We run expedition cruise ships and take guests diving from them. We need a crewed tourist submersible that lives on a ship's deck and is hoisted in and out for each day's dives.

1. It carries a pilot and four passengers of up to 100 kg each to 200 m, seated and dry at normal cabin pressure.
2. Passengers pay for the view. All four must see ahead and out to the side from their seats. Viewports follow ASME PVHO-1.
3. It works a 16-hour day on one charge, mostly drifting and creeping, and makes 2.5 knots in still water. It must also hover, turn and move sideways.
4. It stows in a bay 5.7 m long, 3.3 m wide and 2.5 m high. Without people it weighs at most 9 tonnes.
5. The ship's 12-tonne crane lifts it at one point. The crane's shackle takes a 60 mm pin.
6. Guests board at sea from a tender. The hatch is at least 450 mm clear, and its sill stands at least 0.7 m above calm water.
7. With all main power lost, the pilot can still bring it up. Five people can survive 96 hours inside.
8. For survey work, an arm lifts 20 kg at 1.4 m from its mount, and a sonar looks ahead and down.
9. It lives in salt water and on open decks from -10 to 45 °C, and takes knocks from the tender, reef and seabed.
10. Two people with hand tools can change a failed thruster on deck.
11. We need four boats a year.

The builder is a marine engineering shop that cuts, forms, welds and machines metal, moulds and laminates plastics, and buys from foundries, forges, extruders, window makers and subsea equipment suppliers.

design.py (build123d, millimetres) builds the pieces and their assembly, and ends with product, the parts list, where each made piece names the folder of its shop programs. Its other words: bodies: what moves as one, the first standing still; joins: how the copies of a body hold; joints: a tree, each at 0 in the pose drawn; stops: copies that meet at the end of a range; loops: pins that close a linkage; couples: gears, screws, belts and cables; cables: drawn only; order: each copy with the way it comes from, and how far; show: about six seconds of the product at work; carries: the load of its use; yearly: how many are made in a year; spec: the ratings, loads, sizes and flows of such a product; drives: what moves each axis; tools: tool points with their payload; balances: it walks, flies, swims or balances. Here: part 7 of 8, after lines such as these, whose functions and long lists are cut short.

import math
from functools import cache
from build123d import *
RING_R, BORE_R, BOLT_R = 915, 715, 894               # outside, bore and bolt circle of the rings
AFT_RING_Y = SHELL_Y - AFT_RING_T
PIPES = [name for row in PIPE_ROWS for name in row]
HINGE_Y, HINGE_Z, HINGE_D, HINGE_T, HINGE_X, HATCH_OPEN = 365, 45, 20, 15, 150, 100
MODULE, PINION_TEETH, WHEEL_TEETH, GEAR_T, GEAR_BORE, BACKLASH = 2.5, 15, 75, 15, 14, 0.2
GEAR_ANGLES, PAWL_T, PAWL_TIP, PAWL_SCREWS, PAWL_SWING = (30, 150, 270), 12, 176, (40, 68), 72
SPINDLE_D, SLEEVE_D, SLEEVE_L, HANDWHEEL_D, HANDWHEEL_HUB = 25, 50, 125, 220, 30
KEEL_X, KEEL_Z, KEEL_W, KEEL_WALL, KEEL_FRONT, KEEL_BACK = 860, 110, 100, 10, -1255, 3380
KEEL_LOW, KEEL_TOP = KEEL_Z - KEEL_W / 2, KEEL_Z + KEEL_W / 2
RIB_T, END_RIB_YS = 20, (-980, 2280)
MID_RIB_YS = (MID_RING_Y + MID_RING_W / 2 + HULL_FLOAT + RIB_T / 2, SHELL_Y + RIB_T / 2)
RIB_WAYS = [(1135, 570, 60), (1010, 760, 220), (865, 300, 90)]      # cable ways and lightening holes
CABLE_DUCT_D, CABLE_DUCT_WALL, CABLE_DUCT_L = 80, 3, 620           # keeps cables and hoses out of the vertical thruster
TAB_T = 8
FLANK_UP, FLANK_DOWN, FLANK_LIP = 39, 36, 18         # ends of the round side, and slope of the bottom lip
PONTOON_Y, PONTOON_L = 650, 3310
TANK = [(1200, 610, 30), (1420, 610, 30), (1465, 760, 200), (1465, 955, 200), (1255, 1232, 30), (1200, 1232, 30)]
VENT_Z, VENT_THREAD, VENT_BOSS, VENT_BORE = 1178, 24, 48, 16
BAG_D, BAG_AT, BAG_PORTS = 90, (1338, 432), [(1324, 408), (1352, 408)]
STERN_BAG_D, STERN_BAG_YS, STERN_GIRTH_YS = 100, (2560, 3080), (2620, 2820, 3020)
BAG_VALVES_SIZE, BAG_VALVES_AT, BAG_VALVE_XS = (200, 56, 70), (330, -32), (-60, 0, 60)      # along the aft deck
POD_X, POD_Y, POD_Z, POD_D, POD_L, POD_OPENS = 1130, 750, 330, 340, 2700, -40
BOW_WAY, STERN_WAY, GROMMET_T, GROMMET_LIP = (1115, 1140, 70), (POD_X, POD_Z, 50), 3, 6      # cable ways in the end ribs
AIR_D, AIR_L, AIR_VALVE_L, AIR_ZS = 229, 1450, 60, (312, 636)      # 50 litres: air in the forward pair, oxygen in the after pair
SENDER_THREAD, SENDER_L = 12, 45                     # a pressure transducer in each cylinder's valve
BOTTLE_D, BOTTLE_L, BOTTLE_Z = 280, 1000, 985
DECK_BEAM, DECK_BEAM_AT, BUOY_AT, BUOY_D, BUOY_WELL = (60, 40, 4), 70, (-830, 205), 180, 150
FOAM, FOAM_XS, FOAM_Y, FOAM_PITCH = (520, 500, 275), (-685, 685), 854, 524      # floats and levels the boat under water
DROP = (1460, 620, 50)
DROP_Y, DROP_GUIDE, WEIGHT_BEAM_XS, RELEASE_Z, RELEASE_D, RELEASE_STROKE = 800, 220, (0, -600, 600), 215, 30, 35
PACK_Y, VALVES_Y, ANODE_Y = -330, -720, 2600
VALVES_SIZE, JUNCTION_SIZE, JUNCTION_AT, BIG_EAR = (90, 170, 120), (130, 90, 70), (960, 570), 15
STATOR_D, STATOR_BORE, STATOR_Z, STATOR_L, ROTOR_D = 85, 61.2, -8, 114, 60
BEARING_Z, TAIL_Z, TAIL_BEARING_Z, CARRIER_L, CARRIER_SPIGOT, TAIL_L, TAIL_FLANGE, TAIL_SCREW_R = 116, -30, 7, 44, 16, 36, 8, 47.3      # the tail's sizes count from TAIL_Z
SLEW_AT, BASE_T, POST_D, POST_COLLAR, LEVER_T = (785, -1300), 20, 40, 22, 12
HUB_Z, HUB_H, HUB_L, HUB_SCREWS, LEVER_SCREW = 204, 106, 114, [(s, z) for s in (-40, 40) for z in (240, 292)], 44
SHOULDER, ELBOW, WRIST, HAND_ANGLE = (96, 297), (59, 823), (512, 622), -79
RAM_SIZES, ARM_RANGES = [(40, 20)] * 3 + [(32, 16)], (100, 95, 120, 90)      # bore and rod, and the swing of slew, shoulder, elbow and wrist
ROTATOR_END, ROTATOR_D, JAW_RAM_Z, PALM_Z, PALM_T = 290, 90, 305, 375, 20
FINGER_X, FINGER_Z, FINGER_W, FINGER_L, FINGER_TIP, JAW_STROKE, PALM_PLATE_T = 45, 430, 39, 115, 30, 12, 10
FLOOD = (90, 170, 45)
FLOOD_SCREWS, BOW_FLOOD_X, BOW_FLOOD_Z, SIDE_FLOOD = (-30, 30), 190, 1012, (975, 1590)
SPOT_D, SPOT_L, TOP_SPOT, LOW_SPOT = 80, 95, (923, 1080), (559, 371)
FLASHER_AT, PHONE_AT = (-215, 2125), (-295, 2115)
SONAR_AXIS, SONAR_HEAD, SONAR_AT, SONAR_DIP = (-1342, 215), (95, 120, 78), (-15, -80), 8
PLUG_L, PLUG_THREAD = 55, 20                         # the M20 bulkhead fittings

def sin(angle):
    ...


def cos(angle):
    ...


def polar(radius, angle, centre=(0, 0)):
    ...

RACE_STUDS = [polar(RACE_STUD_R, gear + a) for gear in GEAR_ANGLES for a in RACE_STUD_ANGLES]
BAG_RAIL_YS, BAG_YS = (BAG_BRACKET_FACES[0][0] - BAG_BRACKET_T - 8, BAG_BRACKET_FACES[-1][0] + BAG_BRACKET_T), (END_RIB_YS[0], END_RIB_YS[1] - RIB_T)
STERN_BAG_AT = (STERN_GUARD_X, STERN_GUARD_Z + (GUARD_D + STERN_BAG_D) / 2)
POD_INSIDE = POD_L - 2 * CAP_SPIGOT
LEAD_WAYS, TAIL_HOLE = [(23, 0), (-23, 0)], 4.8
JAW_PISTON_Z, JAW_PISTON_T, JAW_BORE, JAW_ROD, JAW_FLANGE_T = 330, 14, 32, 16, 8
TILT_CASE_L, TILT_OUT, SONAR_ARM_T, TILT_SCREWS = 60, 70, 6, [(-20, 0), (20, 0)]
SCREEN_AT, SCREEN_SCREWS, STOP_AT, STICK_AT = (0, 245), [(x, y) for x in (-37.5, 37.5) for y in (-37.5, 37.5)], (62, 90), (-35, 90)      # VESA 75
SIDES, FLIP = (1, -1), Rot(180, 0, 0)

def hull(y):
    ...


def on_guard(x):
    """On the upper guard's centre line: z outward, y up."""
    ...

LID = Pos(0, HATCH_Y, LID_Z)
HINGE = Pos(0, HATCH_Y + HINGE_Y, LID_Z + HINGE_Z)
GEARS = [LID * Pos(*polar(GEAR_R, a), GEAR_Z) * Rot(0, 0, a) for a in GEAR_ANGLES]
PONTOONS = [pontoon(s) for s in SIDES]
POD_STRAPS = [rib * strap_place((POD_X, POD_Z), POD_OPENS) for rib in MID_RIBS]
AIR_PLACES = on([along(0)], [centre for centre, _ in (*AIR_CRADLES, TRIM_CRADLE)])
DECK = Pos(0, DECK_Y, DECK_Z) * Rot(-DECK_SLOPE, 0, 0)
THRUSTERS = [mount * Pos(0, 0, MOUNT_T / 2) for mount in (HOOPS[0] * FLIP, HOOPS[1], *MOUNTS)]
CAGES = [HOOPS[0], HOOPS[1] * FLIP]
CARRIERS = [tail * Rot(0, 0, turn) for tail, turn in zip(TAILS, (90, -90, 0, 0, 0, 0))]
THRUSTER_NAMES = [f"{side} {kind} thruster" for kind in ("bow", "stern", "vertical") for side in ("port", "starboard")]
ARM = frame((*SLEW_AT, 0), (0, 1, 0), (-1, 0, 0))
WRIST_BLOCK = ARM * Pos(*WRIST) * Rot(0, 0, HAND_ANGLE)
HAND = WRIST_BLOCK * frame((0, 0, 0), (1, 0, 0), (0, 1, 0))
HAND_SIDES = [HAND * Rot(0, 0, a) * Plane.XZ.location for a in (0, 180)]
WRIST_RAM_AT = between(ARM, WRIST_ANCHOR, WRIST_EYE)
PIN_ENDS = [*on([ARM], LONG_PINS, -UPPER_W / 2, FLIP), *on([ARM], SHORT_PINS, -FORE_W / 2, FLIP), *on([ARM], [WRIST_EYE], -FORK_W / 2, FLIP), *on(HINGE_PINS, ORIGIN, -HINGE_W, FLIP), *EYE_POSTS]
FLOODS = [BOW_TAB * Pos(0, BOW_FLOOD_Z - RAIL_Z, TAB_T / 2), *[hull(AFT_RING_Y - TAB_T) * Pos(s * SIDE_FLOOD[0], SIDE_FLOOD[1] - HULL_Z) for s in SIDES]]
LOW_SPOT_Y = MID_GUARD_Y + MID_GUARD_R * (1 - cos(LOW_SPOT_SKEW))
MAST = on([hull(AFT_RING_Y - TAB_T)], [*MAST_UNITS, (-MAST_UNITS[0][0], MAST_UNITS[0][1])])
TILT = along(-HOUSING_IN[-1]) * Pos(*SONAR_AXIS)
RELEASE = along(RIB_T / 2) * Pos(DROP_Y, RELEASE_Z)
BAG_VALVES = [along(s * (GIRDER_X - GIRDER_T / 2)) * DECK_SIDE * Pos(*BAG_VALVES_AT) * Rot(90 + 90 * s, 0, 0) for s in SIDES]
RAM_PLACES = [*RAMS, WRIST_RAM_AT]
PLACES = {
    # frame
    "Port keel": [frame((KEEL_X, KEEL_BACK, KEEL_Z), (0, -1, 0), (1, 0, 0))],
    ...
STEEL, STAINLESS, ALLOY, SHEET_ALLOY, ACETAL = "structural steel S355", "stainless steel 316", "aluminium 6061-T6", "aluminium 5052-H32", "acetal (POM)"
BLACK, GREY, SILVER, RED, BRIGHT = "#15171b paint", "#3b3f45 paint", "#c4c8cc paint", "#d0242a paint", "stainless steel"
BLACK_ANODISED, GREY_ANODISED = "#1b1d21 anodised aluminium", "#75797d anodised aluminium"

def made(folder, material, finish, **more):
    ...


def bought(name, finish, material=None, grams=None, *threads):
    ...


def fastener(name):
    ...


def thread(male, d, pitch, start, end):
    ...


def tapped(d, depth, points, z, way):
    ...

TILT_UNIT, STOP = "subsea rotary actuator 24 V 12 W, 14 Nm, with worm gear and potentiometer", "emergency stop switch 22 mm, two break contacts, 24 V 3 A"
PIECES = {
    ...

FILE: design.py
    "Hydrophone": bought("echo sounder and hydrophone 24 V 3 W, M20 neck", "black plastic", "PA6", 900, thread(True, 20, 2.5, (0, 0, 0), (0, 0, 28))),
    "Hydrophone nut": fastener("ISO4032 M20"),
    "Tilt case": bought(TILT_UNIT, BLACK_ANODISED, ALLOY, 1200),
    "Tilt output": bought(TILT_UNIT, BLACK_ANODISED, ALLOY, 170, *tapped(6, 9, TILT_SCREWS, TILT_OUT, -1)),
    "Tilt screw": fastener("ISO4762 M6x14"),
    "Sonar arm": made("sonar_arm", ALLOY, BLACK_ANODISED),
    "Sonar head": bought("multibeam imaging sonar 900 kHz, 24 V 15 W", "black plastic", ALLOY, 1900, *tapped(6, 12, [(s * 35, 0) for s in SIDES], 0, 1)),
    "Sonar screw": fastener("ISO4762 M6x14"),
    "Floor web": made("floor_web", STEEL, GREY),
    "Floor bearer": made("floor_bearer", STEEL, GREY),
    "Floor": made("floor", SHEET_ALLOY, GREY),
    "Floor screw": fastener("ISO7380 M8x16"),
    "Seat base": made("seat_base", SHEET_ALLOY, GREY),
    "Seat shell": made("seat_shell", SHEET_ALLOY, GREY),
    "Seat cushion": made("seat_cushion", "foam", "#33363c plastic"),
    "Seat back": made("seat_back", "foam", "#33363c plastic"),
    "Grab handle": made("grab_handle", SHEET_ALLOY, "aluminium"),
    "Seat screw": fastener("ISO4762 M8x14"),
    "Console": made("console", SHEET_ALLOY, GREY),
    "Power panel": bought("switch panel 24 V 10 A with master key, breakers, charger and change-over to the emergency battery", "black plastic", "PC-ABS V0", 450),
    "Depth gauge": bought("Bourdon depth gauge 80 mm, 0 to 300 m", BRIGHT, STAINLESS, 400),
    "Telephone set": bought("underwater telephone and marine VHF set 24 V 10 W", "black plastic", "PC-ABS V0", 700),
    "Panel screw": fastener("ISO4762 M5x10"),
    "Touch screen": bought("touch panel computer 8 inch, 24 V 20 W, with compass, depth input and RS-485", "black plastic", "PC-ABS V0", 1100, *tapped(4, 10, SCREEN_SCREWS, 0, 1)),
    "Screen screw": fastener("ISO4762 M4x12"),
    "Hand controller": bought("three-axis hand controller with dead-man switch, 24 V", "black plastic", "PC-ABS V0", 500),
    "Controller screw": fastener("ISO4762 M5x10"),
    "Stop button": bought(STOP, "red plastic", "PA6 V0", 50, thread(True, 22, 1.5, (0, 0, 0), (0, 0, -20))),
    "Stop button nut": bought("panel nut M22 x 1.5", "black plastic", "PA6 V0", 4, thread(False, 22, 1.5, (0, 0, 0), (0, 0, 6))),
    "Gas console": made("gas_console", SHEET_ALLOY, GREY),
    "Gas monitor": bought("oxygen and carbon dioxide monitor with display and alarm, 24 V 1 W, with its own standby cells", "yellow plastic", "PC-ABS V0", 300),
    "Barometer": bought("aneroid cabin barometer 80 mm, 800 to 1200 mbar", BRIGHT, STAINLESS, 300),
    "Oxygen panel": bought("oxygen panel for two supplies, each with valve and flow regulator 0 to 5 l/min", BRIGHT, STAINLESS, 1500),
    "Monitor screw": fastener("ISO4762 M5x10"),
    "Side shelf": made("side_shelf", STEEL, GREY),
    "Absorbent locker": bought("locker 28 l with 16 kg of sealed lithium hydroxide blankets, which take up 6400 l of carbon dioxide without a fan", GREY, "ABS V0", 19000),
    "Shelf screw": fastener("ISO4762 M8x12"),
    "Scrubber": bought("carbon dioxide scrubber for 8 kg of soda lime, with fan 24 V 15 W", GREY, STAINLESS, 14000),
    "Air cooler": bought("water-cooled cabin air conditioner 24 V 300 W, with its pump", GREY, STAINLESS, 12000),
    "Hand pump": bought("hydraulic hand pump 100 bar with reservoir, release valve and three-way selector", RED, ALLOY, 3600),
    "Blow panel": bought("manifold with four hand valves for air, 40 bar", BRIGHT, STAINLESS, 3600),
    "Emergency battery": bought("sealed AGM battery 12 V 100 Ah, 330 x 172 x 215, in its tray, with fuse", "black plastic", "ABS V0", 31000),
    "Breathing sets": bought("locker with five closed-circuit escape sets", "yellow plastic", "ABS V0", 6000),
    "Plant screw": fastener("ISO4762 M8x12"),
}


def nth(name, *numbers):
    return [f"{name}-{k}" for k in numbers or range(1, len(PLACES[name]) + 1)]


def every(*names):
    return [copy for name in names for copy in nth(name)]


def share(k, parts, *names):
    """The copies that belong to the k-th of several like units."""
    return [copy for name in names for size in [len(PLACES[name]) // parts] for copy in nth(name)[k * size:(k + 1) * size]]


def place_of(copy):
    name, number = copy.rsplit("-", 1)
    return PLACES[name][int(number) - 1]


def point(place, *local):
    return [round(v, 3) + 0 for v in (place * Pos(*local)).position]


def way(place, local=(0, 0, 1)):
    return [round(v, 6) + 0 for v in (place * Pos(*local)).position - place.position]


def pins(*numbers):
    return nth("Pin washer", *numbers) + nth("Pin screw", *numbers)


# ---------------------------------------------------------------- what moves as one
ROTOR_PIECES = ("Thruster shaft", "Rotor", "Bearing inner ring", "Tail bearing inner ring", "Drive pin", "Propeller", "Spinner", "Spinner screw")
RAM_NAMES = ("slew", "shoulder", "elbow", "wrist")
BARRELS, RODS = (every(*[f"{kind} {part}" for kind in ("Ram", "Shoulder ram", "Elbow ram", "Wrist ram")]) for part in ("barrel", "rod"))
BARREL_BUSHES, ROD_BUSHES = ["Eye bush-1", "Eye bush-3", "Ram bush-2", "Eye bush-5"], ["Eye bush-2", "Ram bush-1", "Eye bush-4"]
BODIES = {
    "frame": every("Port keel", "Starboard keel"),
    **{name: share(k, 6, *ROTOR_PIECES) for k, name in enumerate(THRUSTER_NAMES)},
    "turret": every("Turret hub", "Slew bush", "Slew lever", "Lever screw", "Turret cheek", "Cheek screw", "Lever post") + nth("Pivot bush", 1, 2) + nth("Short pin", 1) + nth("Short sleeve", 1, 2) + pins(3, 10),
    "upper arm": every("Upper liner", "Upper truss", "Upper spacer", "Long pin", "Ram pin", "Ram pin washer", "Long sleeve") + nth("Spacer screw", 1, 2, 3, 4) + pins(1, 2) + nth("Pin screw", 12, 13),
    "forearm": every("Forearm liner", "Forearm truss", "Forearm spacer", "Hose tie") + nth("Spacer screw", 5, 6, 7, 8) + nth("Pivot bush", 3, 4) + nth("Short pin", 2, 3, 4) + nth("Short sleeve", 3, 4, 5, 6) + pins(4, 5, 6),
    "wrist": every("Wrist block", "Rotator case", "Rotator screw") + nth("Pivot bush", 5, 6),
    "hand": every("Rotator output", "Jaw dowel", "Port seal", "Jaw barrel", "Jaw screw", "Palm", "Palm screw", "Palm plate", "Palm plate screw", "Finger pivot", "Pivot nut"),
    "jaw rod": every("Jaw rod", "Cross pin"),
    **{f"finger {k}": nth("Finger", k) for k in (1, 2)},
    **{f"{name} barrel": [barrel, bush] for name, barrel, bush in zip(RAM_NAMES, BARRELS, BARREL_BUSHES)},
    **{f"{name} rod": [rod] + (every("Fork pin") + pins(7) if name == "wrist" else [ROD_BUSHES[k]]) for k, (name, rod) in enumerate(zip(RAM_NAMES, RODS))},
    "sonar": every("Tilt output", "Sonar arm", "Sonar head", "Sonar screw"),
    "lid": every("Hatch ring", "Hatch dome", "Hatch sleeve", "Hatch seal", "Lid lug", "Gear axle", "Gear washer", "Stop pin", "Balancer arm",
                 "Pawl race", "Race stud", "Race nut", "Valve boss", "Equalising valve") + nth("Balancer screw", 3, 4),
    "spindle": every("Hatch spindle", "Spindle seal", "Handwheel", "Handwheel pin"),
    **{f"pawl {k + 1}": share(k, 3, "Lock gear", "Gear bush", "Pawl", "Pawl screw") for k in range(3)},
    "release pin": every("Release pin"),
    "drop weight": every("Drop weight", "Weight lug"),
    "buoy": every("Buoy float"),
}


def joined(how, ones, others):
    """Shares the longer list out among the shorter."""
    ones, others = (nth(c) if isinstance(c, str) else c for c in (ones, others))
    count = max(len(ones), len(others))
    return [[ones[k * len(ones) // count], others[k * len(others) // count], how] for k in range(count)]


def welds(*pairs):
    return [join for ones, others in pairs for join in joined("weld", ones, others)]


KEELS, RAILS, SHELLS = every("Port keel", "Starboard keel"), every("Port rail", "Starboard rail"), every("Upper shell", "Lower shell")
HOUSINGS, STRUTS = every("Port housing", "Starboard housing"), every("Port strut", "Starboard strut")
TREADS = [share(k, 2, "Middle tread", "Left tread", "Right tread") for k in range(2)]
FLANK_PADS, RIB_PADS = nth("Tank pad", 1, 2, 3, 6, 7, 8), nth("Tank pad", 5, 4, 10, 9)
CYLINDERS = every("Air cylinder", "Reserve oxygen", "Trim tank")
JOINS = [
    *welds(*[(name, KEELS) for name in ("Skid", "Keel cap", "Corner plate", "Mid rib", "Aft rib", "End rib", "Guard lug", STRUTS, nth("Thruster mount", 1, 2))], *[("Cross member", [keel]) for keel in KEELS],
           *[(name, RAILS) for name in ("Mid rib", "Aft rib", nth("End rib", 1, 3), "Rail cap", "Rail doubler", "Upper guard", "Tie lug", "Trim rack", STRUTS)],
           (HOUSINGS, "Corner plate"), ("Wing plate", "Port housing"), ("Middle guard", "Mid rib"), ("Lower guard", "Guard lug"), ("Stern guard", nth("End rib", 2, 4)), ("Stern guard", "Stern post"), ("Stern post", "Keel cap"),
           ("Rack", "Stern guard"), ("Deck girder", "Stern guard"), ("Deck girder", nth("End rib", 2, 4)), ("Deck girder", "Deck beam"), *[("Foam bar", nth("Cross member", k)) for k in (2, 3)], ("Short foam bar", nth("Cross member", 3)),
           *[("Rack", nth("Cross member", k)) for k in (3, 4)], *[("Weight beam", nth("Cross member", k)) for k in (1, 2)], ("Weight lug", "Drop weight"),
           ("Thruster hoop", HOUSINGS), ("Thruster hoop", RAILS), ("Cage rod", "Thruster hoop"), ("Cage rod", "Cage hub"), (nth("Thruster mount", 3, 4), "Aft rib"),
           ("Mount gusset", "Thruster mount"), ("Mount gusset", KEELS + nth("Aft rib")), ("Cable duct", "Aft rib"),
           *[(share(k, 2, "Mid rib", "Aft rib", "End rib"), [stringer]) for k in range(2) for stringer in share(k, 2, "Top stringer", "Stringer")], ("Step", "End rib"),
           (every("Bow flood tab", "Tie lug", "Platform"), "Upper guard"), ("Spot tab", "Middle guard"),
           ("Shell hub", "Aft ring"), (nth("Shell hub", 1), nth("Shell hub", 2)), (SHELLS, "Shell hub"), ("Window band", "Aft ring"), (SHELLS, "Dished end"), ("Upper shell", "Lower shell"), ("Penetrator plate", "Dished end"), (nth("Trunk") + nth("Cover post", 3, 4, 7, 8), "Upper shell"),
           (nth("Lifting cheek") + nth("Cover post", 1, 2, 5, 6), nth("Shell hub", 1)), ("Lifting cheek", "Aft ring"), ("Side shelf", "Lower shell"),
           *[("Lifting cheek", [pin]) for pin in nth("Lifting pin")], (every("Trunk", "Seat lug"), "Hatch seat"), ("Floor web", "Lower shell"), *[("Floor web", [bearer]) for bearer in nth("Floor bearer")],
           (every("Hatch dome", "Hatch sleeve", "Lid lug"), "Hatch ring"), (every("Hatch sleeve", "Valve boss"), "Hatch dome"), ("Seat shell", "Seat base"), ("Grab handle", nth("Seat shell")[:-1]), (every("Slew post", "Anchor post"), "Arm base"), ("Lever post", "Slew lever"),
           ("Pod collar", "Battery pod"), ("Bottle collar", "Electronics bottle"), ("Vent boss", "Ballast tank"),
           (nth("Bag bracket", 4, 8), "Bag rail"), ("Stop post", "Rack")),
    *joined("glue", TREADS[0] + TREADS[1], "Pontoon flank"), *joined("glue", "Seat cushion", "Seat shell"), *joined("glue", "Seat back", "Seat shell"),
    *[join for name, seat in (("Bearing outer ring", "Motor housing"), ("Shaft seal", "Seal cap"),
                              ("Bearing inner ring", "Thruster shaft"), ("Tail bearing inner ring", "Thruster shaft"), ("Drive pin", "Thruster shaft"), ("Slew bush", "Turret hub"), ("Standoff", "Chassis"),
                              ("Fairing insert", "Rail fairing"), ("Gear bush", "Lock gear"), (BARREL_BUSHES + ROD_BUSHES, BARRELS + RODS[:-1]),
                              ("Pivot bush", every("Turret cheek", "Forearm truss") + 2 * nth("Wrist block")), ("Cross pin", "Jaw rod"), ("Jaw dowel", "Rotator output"), ("Lug eye", "Tie lug"),
                              ("Handwheel pin", "Hatch spindle"), ("Stop pin", "Hatch ring")) for join in joined("press", name, seat)],
    *joined("glue", "Stator", "Motor housing"), *joined("glue", "Rotor", "Thruster shaft"), *joined("glue", "Tail bearing outer ring", "Bearing carrier"), *joined("glue", "Window seal", nth("Mid ring") + nth("Window seat", 3)), *joined("glue", "Dome pilot", "Mid ring"),
    *joined("glue", FLANK_PADS, "Pontoon flank"), *joined("glue", RIB_PADS, "End rib"), *joined("glue", "Hull gasket", "Window seat"),
    *joined("glue", "Window seat", "Seat bed"), *joined("glue", "Seat bed", nth("Mid ring", 1, 1) + nth("Aft ring")),
    *joined("clamp", "Cable band", "Upper guard"), *joined("clamp", "Pod band", "Battery pod"), *joined("clamp", "Pod strap", "Pod liner"), *joined("clamp", "Cylinder strap", "Cylinder liner"), *joined("clamp", "Bottle strap", "Bottle liner"),
    *joined("glue", "Pod liner", "Battery pod"), *joined("glue", "Bottle liner", "Electronics bottle"), *joined("glue", "Pod pad", nth("Pod cap", 1, 3)), *joined("glue", "Pod rail", nth("Pod cap", 2, 4)),
    *joined("glue", "Bag girth", "Surface bag"), *joined("glue", "Stern girth", "Stern bag"), *joined("tie", "Stern girth", "Stern guard"), *joined("glue", "Edge trim", "Aft deck"),
    *joined("glue", "Cylinder liner", CYLINDERS),
]


# ---------------------------------------------------------------- axes
def hinge(name, fixed, moves, place, local=(0, 0, 1), **more):
    return {"name": name, "type": "hinge", "on": fixed, "moves": moves, "at": point(place), "axis": way(place, local), **more}


RAM_BODIES = [("frame", "turret"), ("turret", "upper arm"), ("upper arm", "forearm"), ("forearm", "wrist")]
UNLOCK = PAWL_SWING * WHEEL_TEETH / PINION_TEETH
ARM_JOINTS = ("slew", "shoulder", "elbow", "wrist pitch")
JOINTS = [
    *[hinge(name, "frame", name, place) for name, place in zip(THRUSTER_NAMES, THRUSTERS)],
    hinge("slew", "frame", "turret", Pos(*SLEW_AT, HUB_Z + HUB_H / 2), range=[0, ARM_RANGES[0]]),
    hinge("shoulder", "turret", "upper arm", ARM * Pos(*SHOULDER), (0, 0, -1), range=[0, ARM_RANGES[1]]),
    hinge("elbow", "upper arm", "forearm", ARM * Pos(*ELBOW), range=[0, ARM_RANGES[2]], after={"slew": 80}),      # parked, the forearm lies under the bow floodlight
    hinge("wrist pitch", "forearm", "wrist", WRIST_BLOCK, range=[0, ARM_RANGES[3]]),
    hinge("wrist roll", "wrist", "hand", HAND * Pos(0, 0, ROTATOR_END - 20)),
    {**hinge("jaw", "hand", "jaw rod", HAND * Pos(0, 0, JAW_PISTON_Z), range=[-JAW_STROKE, JAW_STROKE]), "type": "slide"},
    *[hinge(f"finger {k + 1}", "hand", f"finger {k + 1}", place) for k, place in enumerate(PLACES["Finger"])],
    *[hinge(f"{name} cylinder swing", fixed, f"{name} barrel", barrel) for name, (fixed, _), (barrel, _) in zip(RAM_NAMES, RAM_BODIES, RAM_PLACES)],
    *[{**hinge(f"{name} cylinder", f"{name} barrel", f"{name} rod", barrel, (1, 0, 0)), "type": "slide"} for name, (barrel, _) in zip(RAM_NAMES, RAM_PLACES)],
    hinge("sonar tilt", "frame", "sonar", TILT * Pos(0, 0, TILT_CASE_L - 10), (0, 0, -1), range=[0, 80]),
    hinge("hatch", "frame", "lid", HINGE, (-1, 0, 0), range=[0, HATCH_OPEN], after={"handwheel": UNLOCK}, holds_by=every("Balancer case", "Balancer arm")),
    hinge("handwheel", "lid", "spindle", LID * Pos(0, 0, SLEEVE_L / 2), range=[0, UNLOCK]),
    *[hinge(f"pawl {k + 1}", "lid", f"pawl {k + 1}", gear) for k, gear in enumerate(GEARS)],
    {**hinge("weight release", "frame", "release pin", RELEASE * Pos(0, 0, 30), range=[0, RELEASE_STROKE], holds_by=every("Release case", "Release pin")), "type": "slide"},
    {**hinge("weight drop", "frame", "drop weight", Pos(0, DROP_Y, RELEASE_Z), (0, 0, -1), range=[0, KEEL_TOP - DROP[2]], after={"weight release": RELEASE_STROKE},
             holds_by=["Weight lug-1", "Release pin-1"], comes_out=True), "type": "slide"},
    {**hinge("buoy release", "frame", "buoy", PLACES["Buoy float"][0], range=[0, BUOY_WELL + 50], holds_by=every("Marker buoy", "Buoy float"), comes_out=True), "type": "slide"},
]
LOOPS = [
    *[{"between": [f"{name} rod", moved], "at": point(rod), "axis": way(rod)} for name, (_, moved), (_, rod) in zip(RAM_NAMES, RAM_BODIES, RAM_PLACES)],
    *[{"between": [f"finger {k + 1}", "jaw rod"], "type": "slot", "at": point(side, 0, FINGER_Z), "axis": way(side), "along": way(side, (1, 0, 0))} for k, side in enumerate(HAND_SIDES)],
]
# The cylinders are rated as they lift, at their shortest lever and 100 bar; the slew section of the valve pack is relieved at 40 bar.
DRIVEN = [
    *[{"joint": name, "by": share(k, 6, "Stator", "Rotor"), "rated": 15, "peak": 30, "speed": 9600} for k, name in enumerate(THRUSTER_NAMES)],
    *[{"joint": joint, "by": [barrel, rod], "rated": rated, "peak": peak, "speed": 15, "brake": True}
      for joint, barrel, rod, (rated, peak) in zip(ARM_JOINTS, BARRELS, RODS, ((240, 550), (600, 750), (450, 550), (230, 330)))],
    {"joint": "wrist roll", "by": every("Rotator case", "Rotator output"), "rated": 60, "peak": 75, "speed": 120, "brake": True},
    {"joint": "jaw", "by": every("Jaw barrel", "Jaw rod"), "rated": 5000, "peak": 6000, "speed": 12, "brake": True},
    {"joint": "sonar tilt", "by": every("Tilt case", "Tilt output"), "rated": 14, "peak": 14, "speed": 30, "brake": True},
]


# ---------------------------------------------------------------- order of assembly
ABOVE, BELOW, BOW, STERN, PORT, STARBOARD = [0, 0, 1], [0, 0, -1], [0, -1, 0], [0, 1, 0], [1, 0, 0], [-1, 0, 0]
OUTBOARD = (PORT, STARBOARD)


def put(copies, direction, travel):
    return [{"put": nth(copies) if isinstance(copies, str) else copies, "from": direction, "travel": travel}]


def singly(copies, direction, travel):
    return [step for copy in (nth(copies) if isinstance(copies, str) else copies) for step in put([copy], direction, travel)]


def fit(copies, travel, local=(0, 0, 1)):
    """Each copy comes along its own axis; those that come the same way go in together."""
    ways = {}
    for copy in nth(copies) if isinstance(copies, str) else copies:
        ways.setdefault(tuple(way(place_of(copy), local)), []).append(copy)
    return [{"put": together, "from": list(direction), "travel": travel} for direction, together in ways.items()]


def fit_singly(copies, travel):
    return [step for copy in (nth(copies) if isinstance(copies, str) else copies) for step in fit([copy], travel)]


def first(*copies):
    return [{"put": list(copies)}]


def by_path(copies, *moves):
    return [{"put": copies, "path": [[round(length * v, 3) + 0 for v in direction] for direction, length in moves]}]


def aside(name, *steps):
    return [{"group": name, "steps": [step for some in steps for step in some]}]


def stretched(copies):
    return [{"put": copies, "in_place": "opened"}]


def frame_steps():
    steps = first("Port keel-1") + put("Cross member", STARBOARD, 100) + put("Starboard keel", STARBOARD, 100) + put("Skid", BELOW, 100)
    steps += put("Keel cap", STERN, 50) + put("Corner plate", BOW, 50) + put(HOUSINGS, BOW, 200) + put("Wing plate", BOW, 30) + put(every("Foam bar", "Short foam bar"), BELOW, 200) + put("Weight beam", ABOVE, 200) + put(every("Mid rib", "Aft rib"), ABOVE, 200)
    for k, out in enumerate(OUTBOARD):
        steps += put(share(k, 2, "End rib"), out, 200)
    steps += put("Guard lug", BELOW, 200) + put("Lower guard", BOW, 900) + put("Middle guard", BOW, 300) + put("Spot tab", BELOW, 200) + put(STRUTS, ABOVE, 300)
    steps += put("Stern post", STERN, 200) + put("Stern guard", ABOVE, 700) + put("Rack", ABOVE, 300) + fit("Stop post", 50) + put("Deck girder", ABOVE, 300) + put("Deck beam", ABOVE, 100)
    for name in ("Thruster mount", "Mount gusset"):
        steps += put(nth(name, 1, 2), ABOVE, 200) + put(nth(name, 3, 4), STERN, 200)
    steps += aside("rails", first("Upper guard-1"), put("Port rail", PORT, 100), put("Starboard rail", STARBOARD, 100), fit("Rail cap", 50), fit("Rail doubler", 100, (cos(85), sin(85), 0)),
                   put("Bow flood tab", BELOW, 100), put("Tie lug", ABOVE, 100), fit("Lug eye", 30), put("Platform", ABOVE, 50), wound(nth("Cable band"))) + put(["@rails"], ABOVE, 900)
    for k, out in enumerate(OUTBOARD):
        top, lip = share(k, 2, "Top stringer", "Stringer")
        steps += put(share(k, 2, "Thruster hoop"), [-v for v in out], 100) + singly(share(k, 2, "Cage rod"), way(CAGES[k]), 200) + put(share(k, 2, "Cage hub"), way(CAGES[k]), 100)
        steps += put([top], BOW, 3500) + put([lip], [out[0] * round(sin(FLANK_LIP), 6), 0, -round(cos(FLANK_LIP), 6)], 100)
    return steps + put("Trim rack", ABOVE, 50) + put("Step", ABOVE, 100) + stretched(every("Rib grommet", "Loom grommet", "Bow grommet", "Stern grommet")) + put("Cable duct", STERN, 100)


def hatch_steps():
    steps = first("Hatch ring-1") + put("Hatch dome", ABOVE, 100) + put("Hatch sleeve", ABOVE, 150) + put("Lid lug", ABOVE, 100) + fit("Valve boss", 30)
    steps += put("Hatch seal", BELOW, 30) + fit("Equalising valve", 90) + put("Race stud", BELOW, 40) + put(nth("Race nut")[:len(RACE_STUDS)], BELOW, 60)
    steps += aside("spindle", first("Hatch spindle-1"), stretched(nth("Spindle seal"))) + put(["@spindle"], BELOW, 200)
    steps += put(every("Gear washer", "Stop pin"), BELOW, 50) + put("Lock gear", BELOW, 100) + put("Gear bush", BELOW, 100) + fit("Gear axle", 60)
    return steps + fit("Handwheel", 60) + fit("Handwheel pin", 60, (0, 0, -1))


def cabin_steps():
    steps = first("Floor-1") + put("Seat base", ABOVE, 50) + put(every("Scrubber", "Air cooler", "Hand pump", "Blow panel", "Emergency battery", "Breathing sets"), ABOVE, 100) + fit("Plant screw", 40)
    steps += aside("console", first("Console-1"), fit("Touch screen", 50), fit("Screen screw", 30), fit("Hand controller", 50), fit("Controller screw", 30), fit("Stop button", 60), fit("Stop button nut", 60))
    steps += aside("gas console", first("Gas console-1"), fit(every("Gas monitor", "Barometer", "Oxygen panel"), 60), fit("Monitor screw", 30)) + put(["@console"], ABOVE, 100) + put(["@gas console"], ABOVE, 100)
    steps += fit("Seat screw", 30) + by_path(every("Power panel", "Depth gauge", "Telephone set"), (STERN, 300), (ABOVE, 600)) + fit("Panel screw", 30)
    return steps + put("Seat shell", ABOVE, 100) + put("Grab handle", STERN, 50) + fit("Seat back", 100) + put("Seat cushion", BOW, 100)


def hull_steps():
    steps = first("Aft ring-1") + put("Window band", BOW, 50) + singly("Shell hub", STERN, 100) + put("Upper shell", STERN, 100) + put("Lower shell", STERN, 100) + put("Floor web", ABOVE, 100) + put("Dished end", STERN, 100) + put("Penetrator plate", STERN, 100)
    steps += put("Trunk", ABOVE, 200) + put("Hatch seat", ABOVE, 100) + put("Seat lug", ABOVE, 100) + put("Lifting cheek", ABOVE, 200) + put("Lifting pin", PORT, 200) + fit("Cover post", 100)
    steps += put("Floor bearer", BOW, 2000) + fit(every("Hull penetrator", "Pipe penetrator", "Hull valve"), 50)
    steps += aside("lid", hatch_steps()) + put(["@lid"], ABOVE, 250) + put("Pawl", BELOW, 400) + fit("Pawl screw", 400) + put("Pawl race", BELOW, 400) + fit(nth("Race nut")[len(RACE_STUDS):], 400)
    steps += pinned("Hinge pin-1", 8, 60) + pinned("Hinge pin-2", 9, 60) + put(every("Balancer case", "Balancer arm"), ABOVE, 150) + fit("Balancer screw", 100)
    for k, inboard in enumerate(OUTBOARD[::-1]):
        steps += [step for copy in share(k, 2, "Side shelf", "Absorbent locker", "Shelf screw") for step in by_path([copy], (ABOVE, 40), (inboard, 400), (BOW, 2400))]
    steps += aside("cabin", cabin_steps()) + put(["@cabin"], BOW, 2300)
    for k, inboard in enumerate(OUTBOARD[::-1]):
        steps += [step for screw in share(k, 2, "Floor screw") for step in by_path([screw], (ABOVE, 40), (inboard, 45), (BOW, 2400))]
    steps += bedded(3, BOW, 1400) + put(nth("Hull gasket", 3), BOW, 1400) + put(nth("Window seal", 2), BOW, 1400) + put("Clear cylinder", BOW, 1400) + put(nth("Window seal", 1), BOW, 700) + put(nth("Hull gasket", 2), BOW, 700)
    steps += aside("mid ring", first("Mid ring-1"), bedded(1, BOW, 100), bedded(2, STERN, 100)) + put(["@mid ring"], BOW, 700)
    steps += put("Tie rod", STERN, 900) + fit("Disc springs", 100) + fit("Tie rod nut", 80) + put(nth("Hull gasket", 1), BOW, 700) + put("Dome pilot", BOW, 700)
    return steps + put("Dome", BOW, 700) + put("Dome gasket", BOW, 700) + put("Dome stud", BOW, 400) + put("Hold down ring", BOW, 700) + fit("Dome nut", 50)


def sealed_cap(kind, k, *more):
    name = f"{kind.lower()} cap {k}"
    return aside(name, first(f"{kind} cap-{k}"), stretched([f"{kind} seal-{k}"]), *more), [f"@{name}"], way(place_of(f"{kind} cap-{k}"))


def wound(copies):
    return [{"put": copies, "in_place": "wound"}]


def bedded(k, direction, travel):
    """The resin is spread as a paste, and the seat is pressed into it."""
    return put(nth("Seat bed", k), direction, travel) + put(nth("Window seat", k), direction, travel)


def lined(k):
    return aside(f"cylinder {k + 1}", first(CYLINDERS[k]), wound(share(k, len(CYLINDERS), "Cylinder liner")))


def pod_steps(k):
    own = lambda *names: share(k, 2, *names)
    aft, front = sealed_cap("Pod", 2 * k + 2, put(own("Pod rail"), BOW, 40)), sealed_cap("Pod", 2 * k + 1, put(own("Pod pad"), STERN, 40))
    steps = first(f"Battery pod-{k + 1}") + fit(own("Pod collar"), 30) + wound(own("Pod liner")) + put(own("Pod band"), BOW, 200)
    steps += aft[0] + put(*aft[1:], POD_L + 60) + singly(own("Pod switch", "Battery module"), BOW, POD_L)
    return steps + front[0] + put(*front[1:], 80) + fit(own("Pod screw", "Relief valve", "Pod connector") + nth("Cap anode", 2 * k + 1, 2 * k + 2), 60)


def bottle_steps():
    chassis = aside("chassis", first("Chassis-1"), put("Standoff", ABOVE, 30), put("Chassis shoe", BELOW, 30), fit("Shoe screw", 30),
                    put(every("Motor drive", "Contactor", "Converter", "Blower", "Pack fuse", "Leak probe"), ABOVE, 60), fit("Unit screw", 30), put("Switch board", ABOVE, 30), fit("Board screw", 30),
                    sealed_cap("Bottle", 1)[0], put(["@bottle cap 1"], PORT, 60), fit("Chassis screw", 30))
    steps = first("Electronics bottle-1") + fit("Bottle collar", 30) + wound(nth("Bottle liner")) + chassis + put(["@chassis"], PORT, BOTTLE_L) + sealed_cap("Bottle", 2)[0] + put(["@bottle cap 2"], STARBOARD, 60)
    return steps + fit("Bottle screw", 60) + fit(nth("Bottle connector") + nth("Cap anode", 5, 6), 60)


def thruster_steps(k):
    name, own = THRUSTER_NAMES[k], lambda *names: share(k, 6, *names)
    nose, tail = way(THRUSTERS[k]), way(THRUSTERS[k], (0, 0, -1))
    steps = first(*own("Motor housing")) + put(own("Stator"), tail, 160)
    steps += aside(f"{name} rotor", first(*own("Thruster shaft")), put(own("Rotor"), tail, 160), put(own("Tail bearing outer ring", "Tail bearing inner ring"), tail, 30)) + put([f"@{name} rotor"], tail, 280)
    for rings in zip(own("Bearing outer ring"), own("Bearing inner ring")):
        steps += put(list(rings), nose, 120)
    steps += aside(f"{name} carrier", first(*own("Bearing carrier")), stretched(own("Carrier seal"))) + put([f"@{name} carrier"], tail, 50)
    steps += put(own("Diaphragm"), tail, 30) + put(own("Tail cap"), tail, 50) + fit(own("Tail screw"), 90)
    steps += aside(f"{name} seal cap", first(*own("Seal cap")), stretched(own("Cap seal")), put(own("Shaft seal"), nose, 30)) + put([f"@{name} seal cap"], nose, 100) + fit(own("Seal cap screw", "Oil plug"), 30)
    steps += fit(own("Drive pin"), 50) + put(own("Duct"), nose, 200) + fit(own("Duct washer"), 25) + fit(own("Duct screw"), 25) + put(own("Propeller"), nose, 100) + put(own("Spinner"), nose, 30) + fit(own("Spinner screw"), 60)
    return aside(name, steps)


def pinned(pin, end, travel=130):
    return fit([pin], travel) + fit(nth("Pin washer", end), 30) + fit(nth("Pin screw", end), 30)


def ram_pinned(k):
    return fit(nth("Ram pin", k), 130) + fit(nth("Ram pin washer", k), 30) + fit(nth("Pin screw", len(PIN_ENDS) + k), 30)


def link_steps(name, screws):
    """Two trusses and their liners on two spacers."""
    fore, aft = way(ARM, (0, 0, -1)), way(ARM)
    steps = first(f"{name} liner-1") + put(f"{name} spacer", fore, 30) + put(nth(f"{name} liner", 2), fore, 30) + put(nth(f"{name} truss", 1), aft, 30) + put(nth(f"{name} truss", 2), fore, 30)
    return steps + fit(nth("Spacer screw", *screws), 40)

def hand_steps():
    tip, root = way(HAND), way(HAND, (0, 0, -1))
    steps = first("Rotator case-1", "Rotator output-1") + put(every("Jaw dowel", "Port seal"), tip, 20) + put(every("Jaw barrel", "Jaw rod"), tip, 50) + fit("Jaw screw", 30) + put("Palm", tip, 100) + fit("Palm screw", 40)
    steps += fit("Cross pin", 50) + fit("Finger", 50, (0, 0, -1)) + fit("Palm plate", 30) + fit("Palm plate screw", 30) + fit("Finger pivot", 70) + fit("Pivot nut", 30)
    return steps + put("Wrist block", root, 50) + fit("Rotator screw", 40) + fit(nth("Pivot bush", 5, 6), 30)


def arm_steps():
    reach, back = way(ARM, (1, 0, 0)), way(ARM, (-1, 0, 0))
    ram = lambda k, direction, travel: aside(f"ram {k + 1}", first(BARRELS[k], RODS[k]), fit((BARREL_BUSHES + ROD_BUSHES)[k::len(RODS)], 50)) + put([f"@ram {k + 1}"], direction, travel)
    steps = first("Arm base-1") + put(every("Slew post", "Anchor post"), ABOVE, 50)
    steps += aside("turret", first("Turret hub-1"), fit("Slew bush", 50), aside("lever", first("Slew lever-1"), put("Lever post", ABOVE, 30)), put(["@lever"], BELOW, 60),
                   fit("Lever screw", 40), put(nth("Turret cheek", 1), ABOVE, 120), put(nth("Turret cheek", 2), BOW, 30), fit("Cheek screw", 40), fit(nth("Pivot bush", 1, 2), 30))
    steps += put(["@turret"], ABOVE, 200) + put("Post washer", ABOVE, 150) + fit("Post bolt", 150) + ram(0, ABOVE, 100) + fit(nth("Pin washer", 10, 11), 30) + fit(nth("Pin screw", 10, 11), 30)
    steps += ram(1, ABOVE, 100) + put(nth("Short sleeve", 1, 2), back, 100) + pinned("Short pin-1", 3)
    steps += aside("upper arm", link_steps("Upper", (1, 2, 3, 4))) + put(["@upper arm"], reach, 300) + pinned("Long pin-1", 1) + put(nth("Long sleeve", 1, 2), back, 100) + ram_pinned(1)
    steps += ram(2, reach, 200) + put(nth("Long sleeve", 3, 4), reach, 100) + ram_pinned(2)
    steps += aside("forearm", link_steps("Forearm", (5, 6, 7, 8)), fit(nth("Pivot bush", 3, 4), 30), aside("hand", hand_steps()), put(["@hand"], reach, 150), pinned("Short pin-4", 6),
                   ram(3, way(WRIST_RAM_AT[0], (0, 1, 0)), 150), put(nth("Short sleeve", 5, 6), ABOVE, 100), pinned("Short pin-3", 5), pinned("Fork pin-1", 7))
    return steps + put(["@forearm"], ABOVE, 400) + pinned("Long pin-2", 2) + put(nth("Short sleeve", 3, 4), reach, 100) + pinned("Short pin-2", 4) + wound(nth("Hose tie"))


def lamp_steps():
    steps = put(every("Side flood tab", "Mast tab"), BOW, 50) + fit("Tab screw", 40) + put(every("Flasher", "Flasher lens", "Telephone transducer", "Aerial"), BOW, 50) + fit("Mast screw", 40)
    steps += put(every("Floodlight", "Flood lens"), BOW, 100) + fit_singly("Flood screw", 40) + put(every("Spotlight", "Spot lens"), BOW, 100) + fit("Top spot screw", 50)
    steps += put("Tracking transducer", ABOVE, 50) + fit("Lamp screw", 40) + put("Hydrophone", BELOW, 300) + fit("Hydrophone nut", 60)
    steps += put(every("Tilt case", "Tilt output"), PORT, 100) + fit("Tilt screw", 80)
    return steps + aside("sonar", first("Sonar arm-1"), put("Sonar head", PORT, 30), fit(nth("Sonar screw", 3, 4), 30)) + put(["@sonar"], PORT, 100) + fit(nth("Sonar screw", 1, 2), 40)


def strap_steps(k):
    """A tank's straps are screwed on from inboard: the two next to the battery pod are reached from above, the two at the ends from below."""
    steps = []
    for name in ("Tank strap washer", "Tank strap screw"):
        for n, copy in enumerate(share(k, 2, name)):
            steps += by_path([copy], (way(place_of(copy)), 20), (OUTBOARD[1 - k], (100, 225)[n % 2]), ((BELOW, ABOVE, ABOVE, BELOW)[n // 2], 1200))
    return steps


def bag_steps(k):
    """The rail slides in from the stern through three brackets; the fourth is welded to it."""
    own, inboard = lambda *names: share(k, 2, *names), OUTBOARD[1 - k][0]
    bow, *middle, stern = own("Bag bracket")
    steps = put([bow], BOW, 50) + by_path(middle, (BOW, 100), ((inboard * cos(10), 0, sin(10)), 52), ((inboard * cos(55), 0, sin(55)), 100), ((-inboard * cos(60), 0, sin(60)), 700))
    steps += aside(f"bag rail {k + 1}", first(*own("Bag rail")), put([stern], STERN, 50)) + put([f"@bag rail {k + 1}"], STERN, 3400) + fit(own("Bag bolt"), 50)
    steps += by_path(own("Surface bag"), (BELOW, 15), ((-inboard * cos(60), 0, -sin(60)), 300)) + wound(own("Bag girth")) + fit(own("Girth bolt"), 40)
    return steps + put(own("Stern bag"), ABOVE, 100) + wound(own("Stern girth")) + fit(own("Bag valves"), 100) + fit(own("Bag valve screw"), 30)


def assembly_steps():
    steps = frame_steps() + fit("Housing bolt", 25) + fit("Anode", 50) + fit("Anode screw", 40)
    steps += aside("drop weight", first("Drop weight-1"), put("Weight lug", ABOVE, 50)) + put(["@drop weight"], BELOW, 300) + put(every("Release case", "Release pin"), PORT, 100) + fit("Release screw", 60)
    steps += put(nth("Buoyancy block")[len(FOAM_XS):], ABOVE, 300) + fit("Foam bar screw", 40) + put("Side block", ABOVE, 1200) + fit("Side block screw", 50)
    for k, (direction, travel) in enumerate(2 * [(PORT, 1600)] + 2 * [(STERN, 300)]):
        steps += lined(k) + put([f"@cylinder {k + 1}"], direction, travel)
    steps += aside("bottle", bottle_steps()) + by_path(["@bottle"], (BOW, 600), (ABOVE, 600))
    steps += by_path(nth("Cylinder strap", 1, 2), (PORT, 100), (BOW, 200), (ABOVE, 300), (BOW, 400), (ABOVE, 1000))
    steps += by_path(nth("Cylinder strap", 3, 4) + nth("Bottle strap"), (BOW, 600), (ABOVE, 1000)) + fit(nth("Cylinder strap", 5, 6, 7, 8), 300, (0, 1, 0))
    steps += by_path(nth("Strap screw", 10, 12), (BOW, 40), (PORT, 100), (BOW, 150), (ABOVE, 1300)) + fit_singly(nth("Strap screw", 9, 11, *range(13, 25), *range(29, 33)), 40)
    steps += lined(4) + by_path(["@cylinder 5"], (ABOVE, 300), (BOW, 400), (ABOVE, 1000)) + fit(nth("Cylinder strap", 9, 10), 300, (0, 1, 0)) + fit(nth("Strap screw", 25, 26, 27, 28), 40)
    steps += [step for k, out in enumerate(OUTBOARD) for step in by_path(share(k, 2, "Cylinder stop"), (ABOVE, 70), (out, 70))]
    steps += fit("Stop bolt", 40) + put("Oxygen cylinder", ABOVE, 300) + fit("Cradle screw", 30) + fit("Pressure transducer", 30)
    steps += put(every("Power pack", "Valve block"), STARBOARD, 150) + fit_singly("Pack screw", 30) + fit("Valve screw", 40)
    for k, inboard in enumerate(OUTBOARD[::-1]):
        steps += by_path(share(k, 2, "Junction box"), (STERN, 100), (inboard, 600), (ABOVE, 1000)) + fit_singly(share(k, 2, "Junction screw"), 40)
    for k in range(6):
        steps += thruster_steps(k) + put([f"@{THRUSTER_NAMES[k]}"], way(THRUSTERS[k], (1, 0, 0)), 300) + fit_singly(share(k, 6, "Mount screw"), 40) + fit(share(k, 6, "Thruster connector"), 40)
    for k in range(2):
        steps += aside(f"pod {k + 1}", pod_steps(k)) + put([f"@pod {k + 1}"], way(POD_STRAPS[2 * k], (0, 1, 0)), 400)
    steps += fit("Pod strap", 250, (0, 1, 0)) + fit(nth("Strap screw", *range(1, 9)), 40)
    steps += aside("hull", hull_steps()) + by_path(["@hull"], (BOW, 30), (ABOVE, 2000)) + fit_singly(nth("Hull pin", 1, 3), 80)
    for name in ("Hull washer", "Hull bolt"):
        steps += by_path(nth(name, 1, 3), (STERN, 150), (ABOVE, 1400))
        steps += [step for copy, out in zip(nth(name, 2, 4), OUTBOARD) for step in by_path([copy], (STERN, 150), ((out[0] * cos(30), 0, sin(30)), 900))]
    steps += [step for pin, out in zip(nth("Hull pin", 2, 4), OUTBOARD) for step in by_path([pin], (STERN, 200), (out, 1000))]
    steps += aside("arm", arm_steps()) + by_path(["@arm"], (ABOVE, 200), (BOW, 800)) + fit("Base bolt", 50) + lamp_steps() + put("Bumper", BOW, 30) + fit("Bumper washer", 40) + fit("Bumper bolt", 40)
    steps += put("Aft cover", ABOVE, 900) + fit("Cover washer", 40) + fit("Cover screw", 40) + fit("Cleat", 50) + fit("Cleat screw", 90)
    for k, out in enumerate(OUTBOARD):
        steps += aside(f"fairing {k + 1}", first(f"Rail fairing-{k + 1}"), put(share(k, 2, "Fairing insert"), BOW, 30)) + put([f"@fairing {k + 1}"], STERN, 100) + fit_singly(share(k, 2, "Fairing screw"), 50)
        outward = way(PONTOONS[k])
        steps += bag_steps(k)
        steps += fit(RIB_PADS[2 * k:2 * k + 2], 30, (0, 0, -1)) + aside(f"tank {k + 1}", first(f"Ballast tank-{k + 1}"), fit(share(k, 2, "Vent boss"), 30), fit(share(k, 2, "Vent valve"), 60)) + put([f"@tank {k + 1}"], out, 500)
        steps += wound(share(k, 2, "Tank strap")) + strap_steps(k)
        steps += aside(f"flank {k + 1}", first(f"Pontoon flank-{k + 1}"), fit(FLANK_PADS[3 * k:3 * k + 3], 300, (0, 0, -1))) + put([f"@flank {k + 1}"], outward, 400)
        steps += singly(share(k, 2, "Left nose", "Right nose"), outward, 400) + put(TREADS[k], outward, 100)
    steps += fit("Flank sleeve", 15) + fit("Flank washer", 30) + fit("Flank screw", 30) + put("Side deck", ABOVE, 50) + fit("Side deck screw", 30) + put("Trim weight", ABOVE, 700) + fit("Trim bolt", 100)
    steps += aside("deck", first("Aft deck-1"), fit(nth("Buoyancy block")[:len(FOAM_XS)], 50, (0, 0, -1)), fit("Block screw", 30), fit("Sea cooler", 50), fit("Cooler screw", 30), fit("Edge trim", 30, (1, 0, 0)))
    return steps + put(["@deck"], way(DECK), 400) + fit("Deck screw", 40) + fit(every("Marker buoy", "Buoy float"), 300) + fit("Buoy screw", 40)


# ---------------------------------------------------------------- cables and hoses
SLEEVED = "#8d9094 rubber"


def cable(d, *stations, side=1, finish="black rubber"):
    """Each station is [body,] point [, direction]; side = -1 mirrors the whole way."""
    stations = [s if isinstance(s[0], str) else ("frame", *s) if isinstance(s[0], (list, tuple)) else ("frame", s) for s in stations]
    spots, through = [Vector(*s[1]) for s in stations], []
    for k, (body, _, *direction) in enumerate(stations):
        run = Vector(*direction[0]) if direction else (spots[min(k + 1, len(spots) - 1)] - spots[max(k - 1, 0)]).normalized()
        through.append([body, *[[round(side * v.X, 2) + 0, round(v.Y, 2) + 0, round(v.Z, 2) + 0] for v in (spots[k], run)]])
    return {"d": d, "finish": finish, "through": through}


def leaves(place, z=PLUG_L, body="frame"):
    return body, point(place, 0, 0, z), way(place)


def enters(place, z=PLUG_L, body="frame"):
    return body, point(place, 0, 0, z), way(place, (0, 0, -1))


VERTICAL_PLUG, BOW_PLUG, BATTERY_PLUG, STERN_PLUG, LOOM_PLUG, HULL_PLUG = PLACES["Bottle connector"][:6]
THRUSTER_PLUGS = PLACES["Thruster connector"]
SENDERS = PLACES["Pressure transducer"]
BOX_TOP, BOX_BACK = JUNCTION_AT[1] + JUNCTION_SIZE[1] / 2, MID_RIB_YS[0] + RIB_T / 2 + JUNCTION_SIZE[2]
STARBOARD_LEAD, SIGNAL_LEAD, PORT_LEAD = PLACES["Hull penetrator"]
UNIONS, HULL_VALVES = (dict(zip(PIPES, PLACES[name])) for name in ("Pipe penetrator", "Hull valve"))
DUCT_LANES = {"loom": (-9, 10), "bow": (12, 9), "air": (-15, -9), "signal": (-5, -17), "trim": (6, -17), "oil": (16, -9)}


def in_duct(lane, *ys, heads=BOW):
    """Through the cable duct and the aft rib, and on as far as ys."""
    (x, z, _), (dx, dz) = RIB_WAYS[0], DUCT_LANES[lane]
    stations = [((x + dx, y, z + dz), heads) for y in (MID_RIB_YS[1] + CABLE_DUCT_L + 30, MID_RIB_YS[1] - 20, *ys)]
    return stations if heads == BOW else stations[::-1]


def from_box(k):
    """Out of the k-th gland on a junction box, and forward over the rib's grommet."""
    x, z = polar(RIB_WAYS[1][2] / 2 - 15, 225 + 9 * k, RIB_WAYS[1])
    return ((JUNCTION_AT[0] - 52 + 15 * k, BOX_BACK - 20, BOX_TOP), ABOVE), ((x, MID_RIB_YS[0], z), BOW)


def under_guard(k, *xs):
    """Along the side rail, and on behind the upper guard; k counts the cables that lie there."""
    return [(1040 + 10 * k, 60, 930), (1052 + 10 * k, -400, 1085), (985, -690, 1112 - 10 * k), *[point(on_guard(x), 0, -36 - 10 * k, -33) for x in xs]]


def side_cables(side):
    cage, lamp_y, valve_x = CAGES[0], AFT_RING_Y - TAB_T - FLOOD[2] / 2, TANK[0][0] - VENT_BOSS
    box_back = lambda dx, dz: ((JUNCTION_AT[0] + dx, BOX_BACK, JUNCTION_AT[1] + dz), BOW)
    valves = BAG_VALVES[0]
    to_cell = lambda k: (point(valves, BAG_VALVE_XS[k], BAG_VALVES_SIZE[1] / 2, 30), way(valves, (0, 1, 0)))
    on_valves = lambda y, out: (point(valves, -BAG_VALVES_SIZE[0] / 2, y, 25), way(valves, (-out, 0, 0)))
    ways = [
        (8, ((JUNCTION_AT[0] + 50, BOX_BACK, JUNCTION_AT[1] + 20), STERN), (1085, 800, 565), *in_duct("trim", heads=STERN), (1075, 2130, 590), (1060, 2350, 720), (1060, 2450, 1080), on_valves(18, -1)),
        (6, on_valves(-12, 1), (985, 2480, 1100), (930, 2440, 600), (880, 2360, 290), enters(SENDERS[5], SENDER_L)),
        (18, leaves(BATTERY_PLUG), (770, 2725, 940), (960, 2640, 680), (1110, 2450, 380), ((POD_X, END_RIB_YS[1], POD_Z), BOW), enters(PLACES["Pod connector"][0])),
        (14, leaves(VERTICAL_PLUG), (690, 2625, 965), (860, 2420, 900), (1020, 2000, 965), enters(THRUSTER_PLUGS[4])),
        (14, leaves(STERN_PLUG), (690, 2780, 960), (790, 2800, 800), (855, 3010, 745), enters(THRUSTER_PLUGS[2])),
        (14, leaves(BOW_PLUG), (740, 2670, 950), (1010, 2400, 790), (1125, 2100, 610), *in_duct("bow", MID_RIB_YS[0] - 20), (1145, -20, 595), (1130, -480, 880), ((BOW_WAY[0], END_RIB_YS[0], BOW_WAY[1]), BOW),
         (1112, -1095, 1075), (1095, -1195, 935), (1207, -1375, 755), (1312, -1440, 630), point(cage, 158, 60, 0), point(cage, 135, -45, 12), point(cage, 100, -135, 34), point(cage, 42, -172, 52), enters(THRUSTER_PLUGS[0])),
        (16, leaves(LOOM_PLUG), (790, 2660, 985), (1030, 2400, 850), (1110, 2100, 640), *in_duct("loom"), (1040, 800, 580), box_back(0, 0)),
        (14, leaves(HULL_PLUG), (680, 2700, 1070), (650, 2570, 1085), (300, 2510, 1060), enters(PORT_LEAD)),
        (8, leaves(SIGNAL_LEAD), (90, 2480, 990), (600, 2420, 820), (1040, 2150, 610), *in_duct("signal"), (1060, 800, 550), box_back(35, -20)),
        (14, enters(PLACES["Pod connector"][0], -PLUG_THREAD), ((POD_X, POD_Y + POD_INSIDE / 2, POD_Z), BOW)),
        (8, *from_box(0), (890, 200, 480), (750, -60, 340), (600, -225, 280), ((LOW_SPOT[0], LOW_SPOT_Y - 25, LOW_SPOT[1] - SPOT_D / 2 + 8), ABOVE)),
        (8, *from_box(4), (1030, 100, 810), (1050, -300, 950), (1020, -800, 985), (950, -985, 975), ((TOP_SPOT[0], END_RIB_YS[0] - 35, TOP_SPOT[1] - SPOT_D / 2 + 8), ABOVE)),
        (8, from_box(7)[0], (1000, 560, 880), (940, 840, 1090), (938, 940, 1230), (968, lamp_y - 12, 1400), ((SIDE_FLOOD[0], lamp_y, SIDE_FLOOD[1] - FLOOD[1] / 2), ABOVE)),
        (8, ((JUNCTION_AT[0] + JUNCTION_SIZE[0] / 2, BOX_BACK - 20, JUNCTION_AT[1] + 25), PORT), (1085, 540, 720), (1080, 630, 1000), ((valve_x - 70, PONTOON_Y, VENT_Z - 18), ABOVE)),
    ]
    motors = [cable(4, enters(plug, -PLUG_THREAD), (point(carrier, *LEAD_WAYS[0], -8), way(carrier)), (point(carrier, *LEAD_WAYS[0], CARRIER_SPIGOT - 4), way(carrier)),
                    (point(carrier, STATOR_BORE / 2 + 2, 0, STATOR_Z - TAIL_Z - 1), way(carrier, (1, 0, 0))))
              for plug, carrier in list(zip(THRUSTER_PLUGS, CARRIERS))[side < 0::2]]
    air = [cable(8, leaves(UNIONS["port air"]), (260, 2490, 1080), (680, 2440, 860), (1050, 2150, 640), *in_duct("air"), (1118, 760, 570), (1115, 600, 760), (1118, 565, 1100), ((valve_x - 25, PONTOON_Y - 24, VENT_Z), STERN), side=side, finish=SLEEVED),
           cable(8, leaves(UNIONS["port bags"]), (200, 2500, 1120), (620, 2470, 1100), (820, 2420, 1110), (950, 2460, 1170), (point(valves, -BAG_VALVES_SIZE[0] / 2, 0, 50), way(valves, (1, 0, 0))), side=side, finish=SLEEVED),
           *[cable(20, to_cell(k), (1050 + 25 * k, 2560 + 45 * k, 1000), (1120 + 25 * k, 2570 + 30 * k, 700), (1230 + 25 * k, 2520 + 30 * k, 440), ((x, 2340, z), BOW), ((x, BAG_YS[1], z), BOW), side=side) for k, (x, z) in enumerate(BAG_PORTS)],
           cable(20, to_cell(2), (1040, 2700, 1020), (1110, 2700, 965), ((STERN_BAG_AT[0] - STERN_BAG_D / 2, 2700, STERN_BAG_AT[1]), PORT), side=side)]
    return [cable(*stations, side=side) for stations in ways] + motors + air


def up_the_ring(end):
    """From a junction box up the front of the aft ring."""
    return [from_box(6)[0], (1030, 560, 900), (945, 900, 1080), *[point(hull(AFT_RING_Y - 22), *polar(RING_R + 8, a)) for a in (5, 20, 35, 50, 62)], (end, STARBOARD)]


def port_cables():
    lamp, pinger = FLOODS[0], PLACES["Tracking transducer"][0]
    return [cable(12, *from_box(1), (975, 100, 610), (965, -190, 470), ((KEEL_X, PACK_Y + 60, KEEL_TOP + 163), BELOW)),
            cable(10, *from_box(2), (1000, 100, 650), (985, -300, 540), (905, -620, 400), ((KEEL_X, VALVES_Y + 40, KEEL_TOP + VALVES_SIZE[2]), BELOW)),
            cable(8, *from_box(3), *under_guard(1, 800, 550), point(lamp, 150, 40, -20), point(lamp, 110, -35, 15), (point(lamp, FLOOD[0] / 2, -45, FLOOD[2] / 2), STARBOARD)),
            cable(8, *from_box(5), *under_guard(0, 800, 550, 420, 300), point(pinger, 100, 40, -70), point(pinger, 25, 135, -45), point(pinger, 3, 125, 5), (point(pinger, 0, 34, 25), BOW)),
            cable(8, *up_the_ring(point(MAST[2], 12, 0, 12))),
            cable(8, (point(BAG_VALVES[0], BAG_VALVES_SIZE[0] / 2, 0, 40), way(BAG_VALVES[0], (1, 0, 0))), (1000, 2810, 930), (900, 2850, 780), (800, 2990, 750), enters(SENDERS[3], SENDER_L)),
            *[cable(6, leaves(SENDERS[a], SENDER_L), point(Pos(SENDERS[a].position), 0, -70, 80), point(Pos(SENDERS[b].position), 0, 60, 90), enters(SENDERS[b], SENDER_L)) for a, b in ((3, 1), (2, 0), (0, 4))],
            cable(6, leaves(SENDERS[1], SENDER_L), point(Pos(SENDERS[1].position), 0, 60, 60), point(Pos(SENDERS[1].position), 0, 75, -120), enters(SENDERS[0], SENDER_L)),
            cable(6, leaves(SENDERS[4], SENDER_L), point(AIR_PLACES[4], 0, 70, AIR_L / 2 + 105), (point(AIR_PLACES[4], 0, 0, AIR_L / 2 + AIR_VALVE_L), STARBOARD))]


def starboard_cables():
    phone, head = PLACES["Hydrophone"][0], PLACES["Sonar head"][0]
    mirrored = lambda stations: [((-s[0][0], *s[0][1:]), s[1]) if len(s) == 2 else (-s[0], *s[1:]) for s in stations]
    on_keel = lambda k: mirrored([*from_box(k), (960 + 15 * k, 100, 620), (935 + 5 * k, -300, 380), *[((820 + 15 * k, y, KEEL_TOP + 15), BOW) for y in (-700, -1130)]])
    return [cable(8, *on_keel(1), (-830, -1250, 280), (-826, -1320, 270), ("sonar", point(head, 25, SONAR_HEAD[2] / 2, SONAR_HEAD[0] / 2), way(head, (0, -1, 0)))),
            cable(8, *on_keel(2), (-860, -1250, 290), (-890, -1330, 320), (point(TILT, 0, 46, 35), BELOW)),
            cable(10, *mirrored([*from_box(3), *under_guard(0, 800, 550)]), point(phone, -90, 5, -45), point(phone, -70, 0, 100), point(phone, -35, 0, 155), point(phone, -2, 0, 110), enters(phone, 45)),
            cable(8, *up_the_ring((31 - PHONE_AT[0], AFT_RING_Y - TAB_T - 25, PHONE_AT[1])), side=-1)]
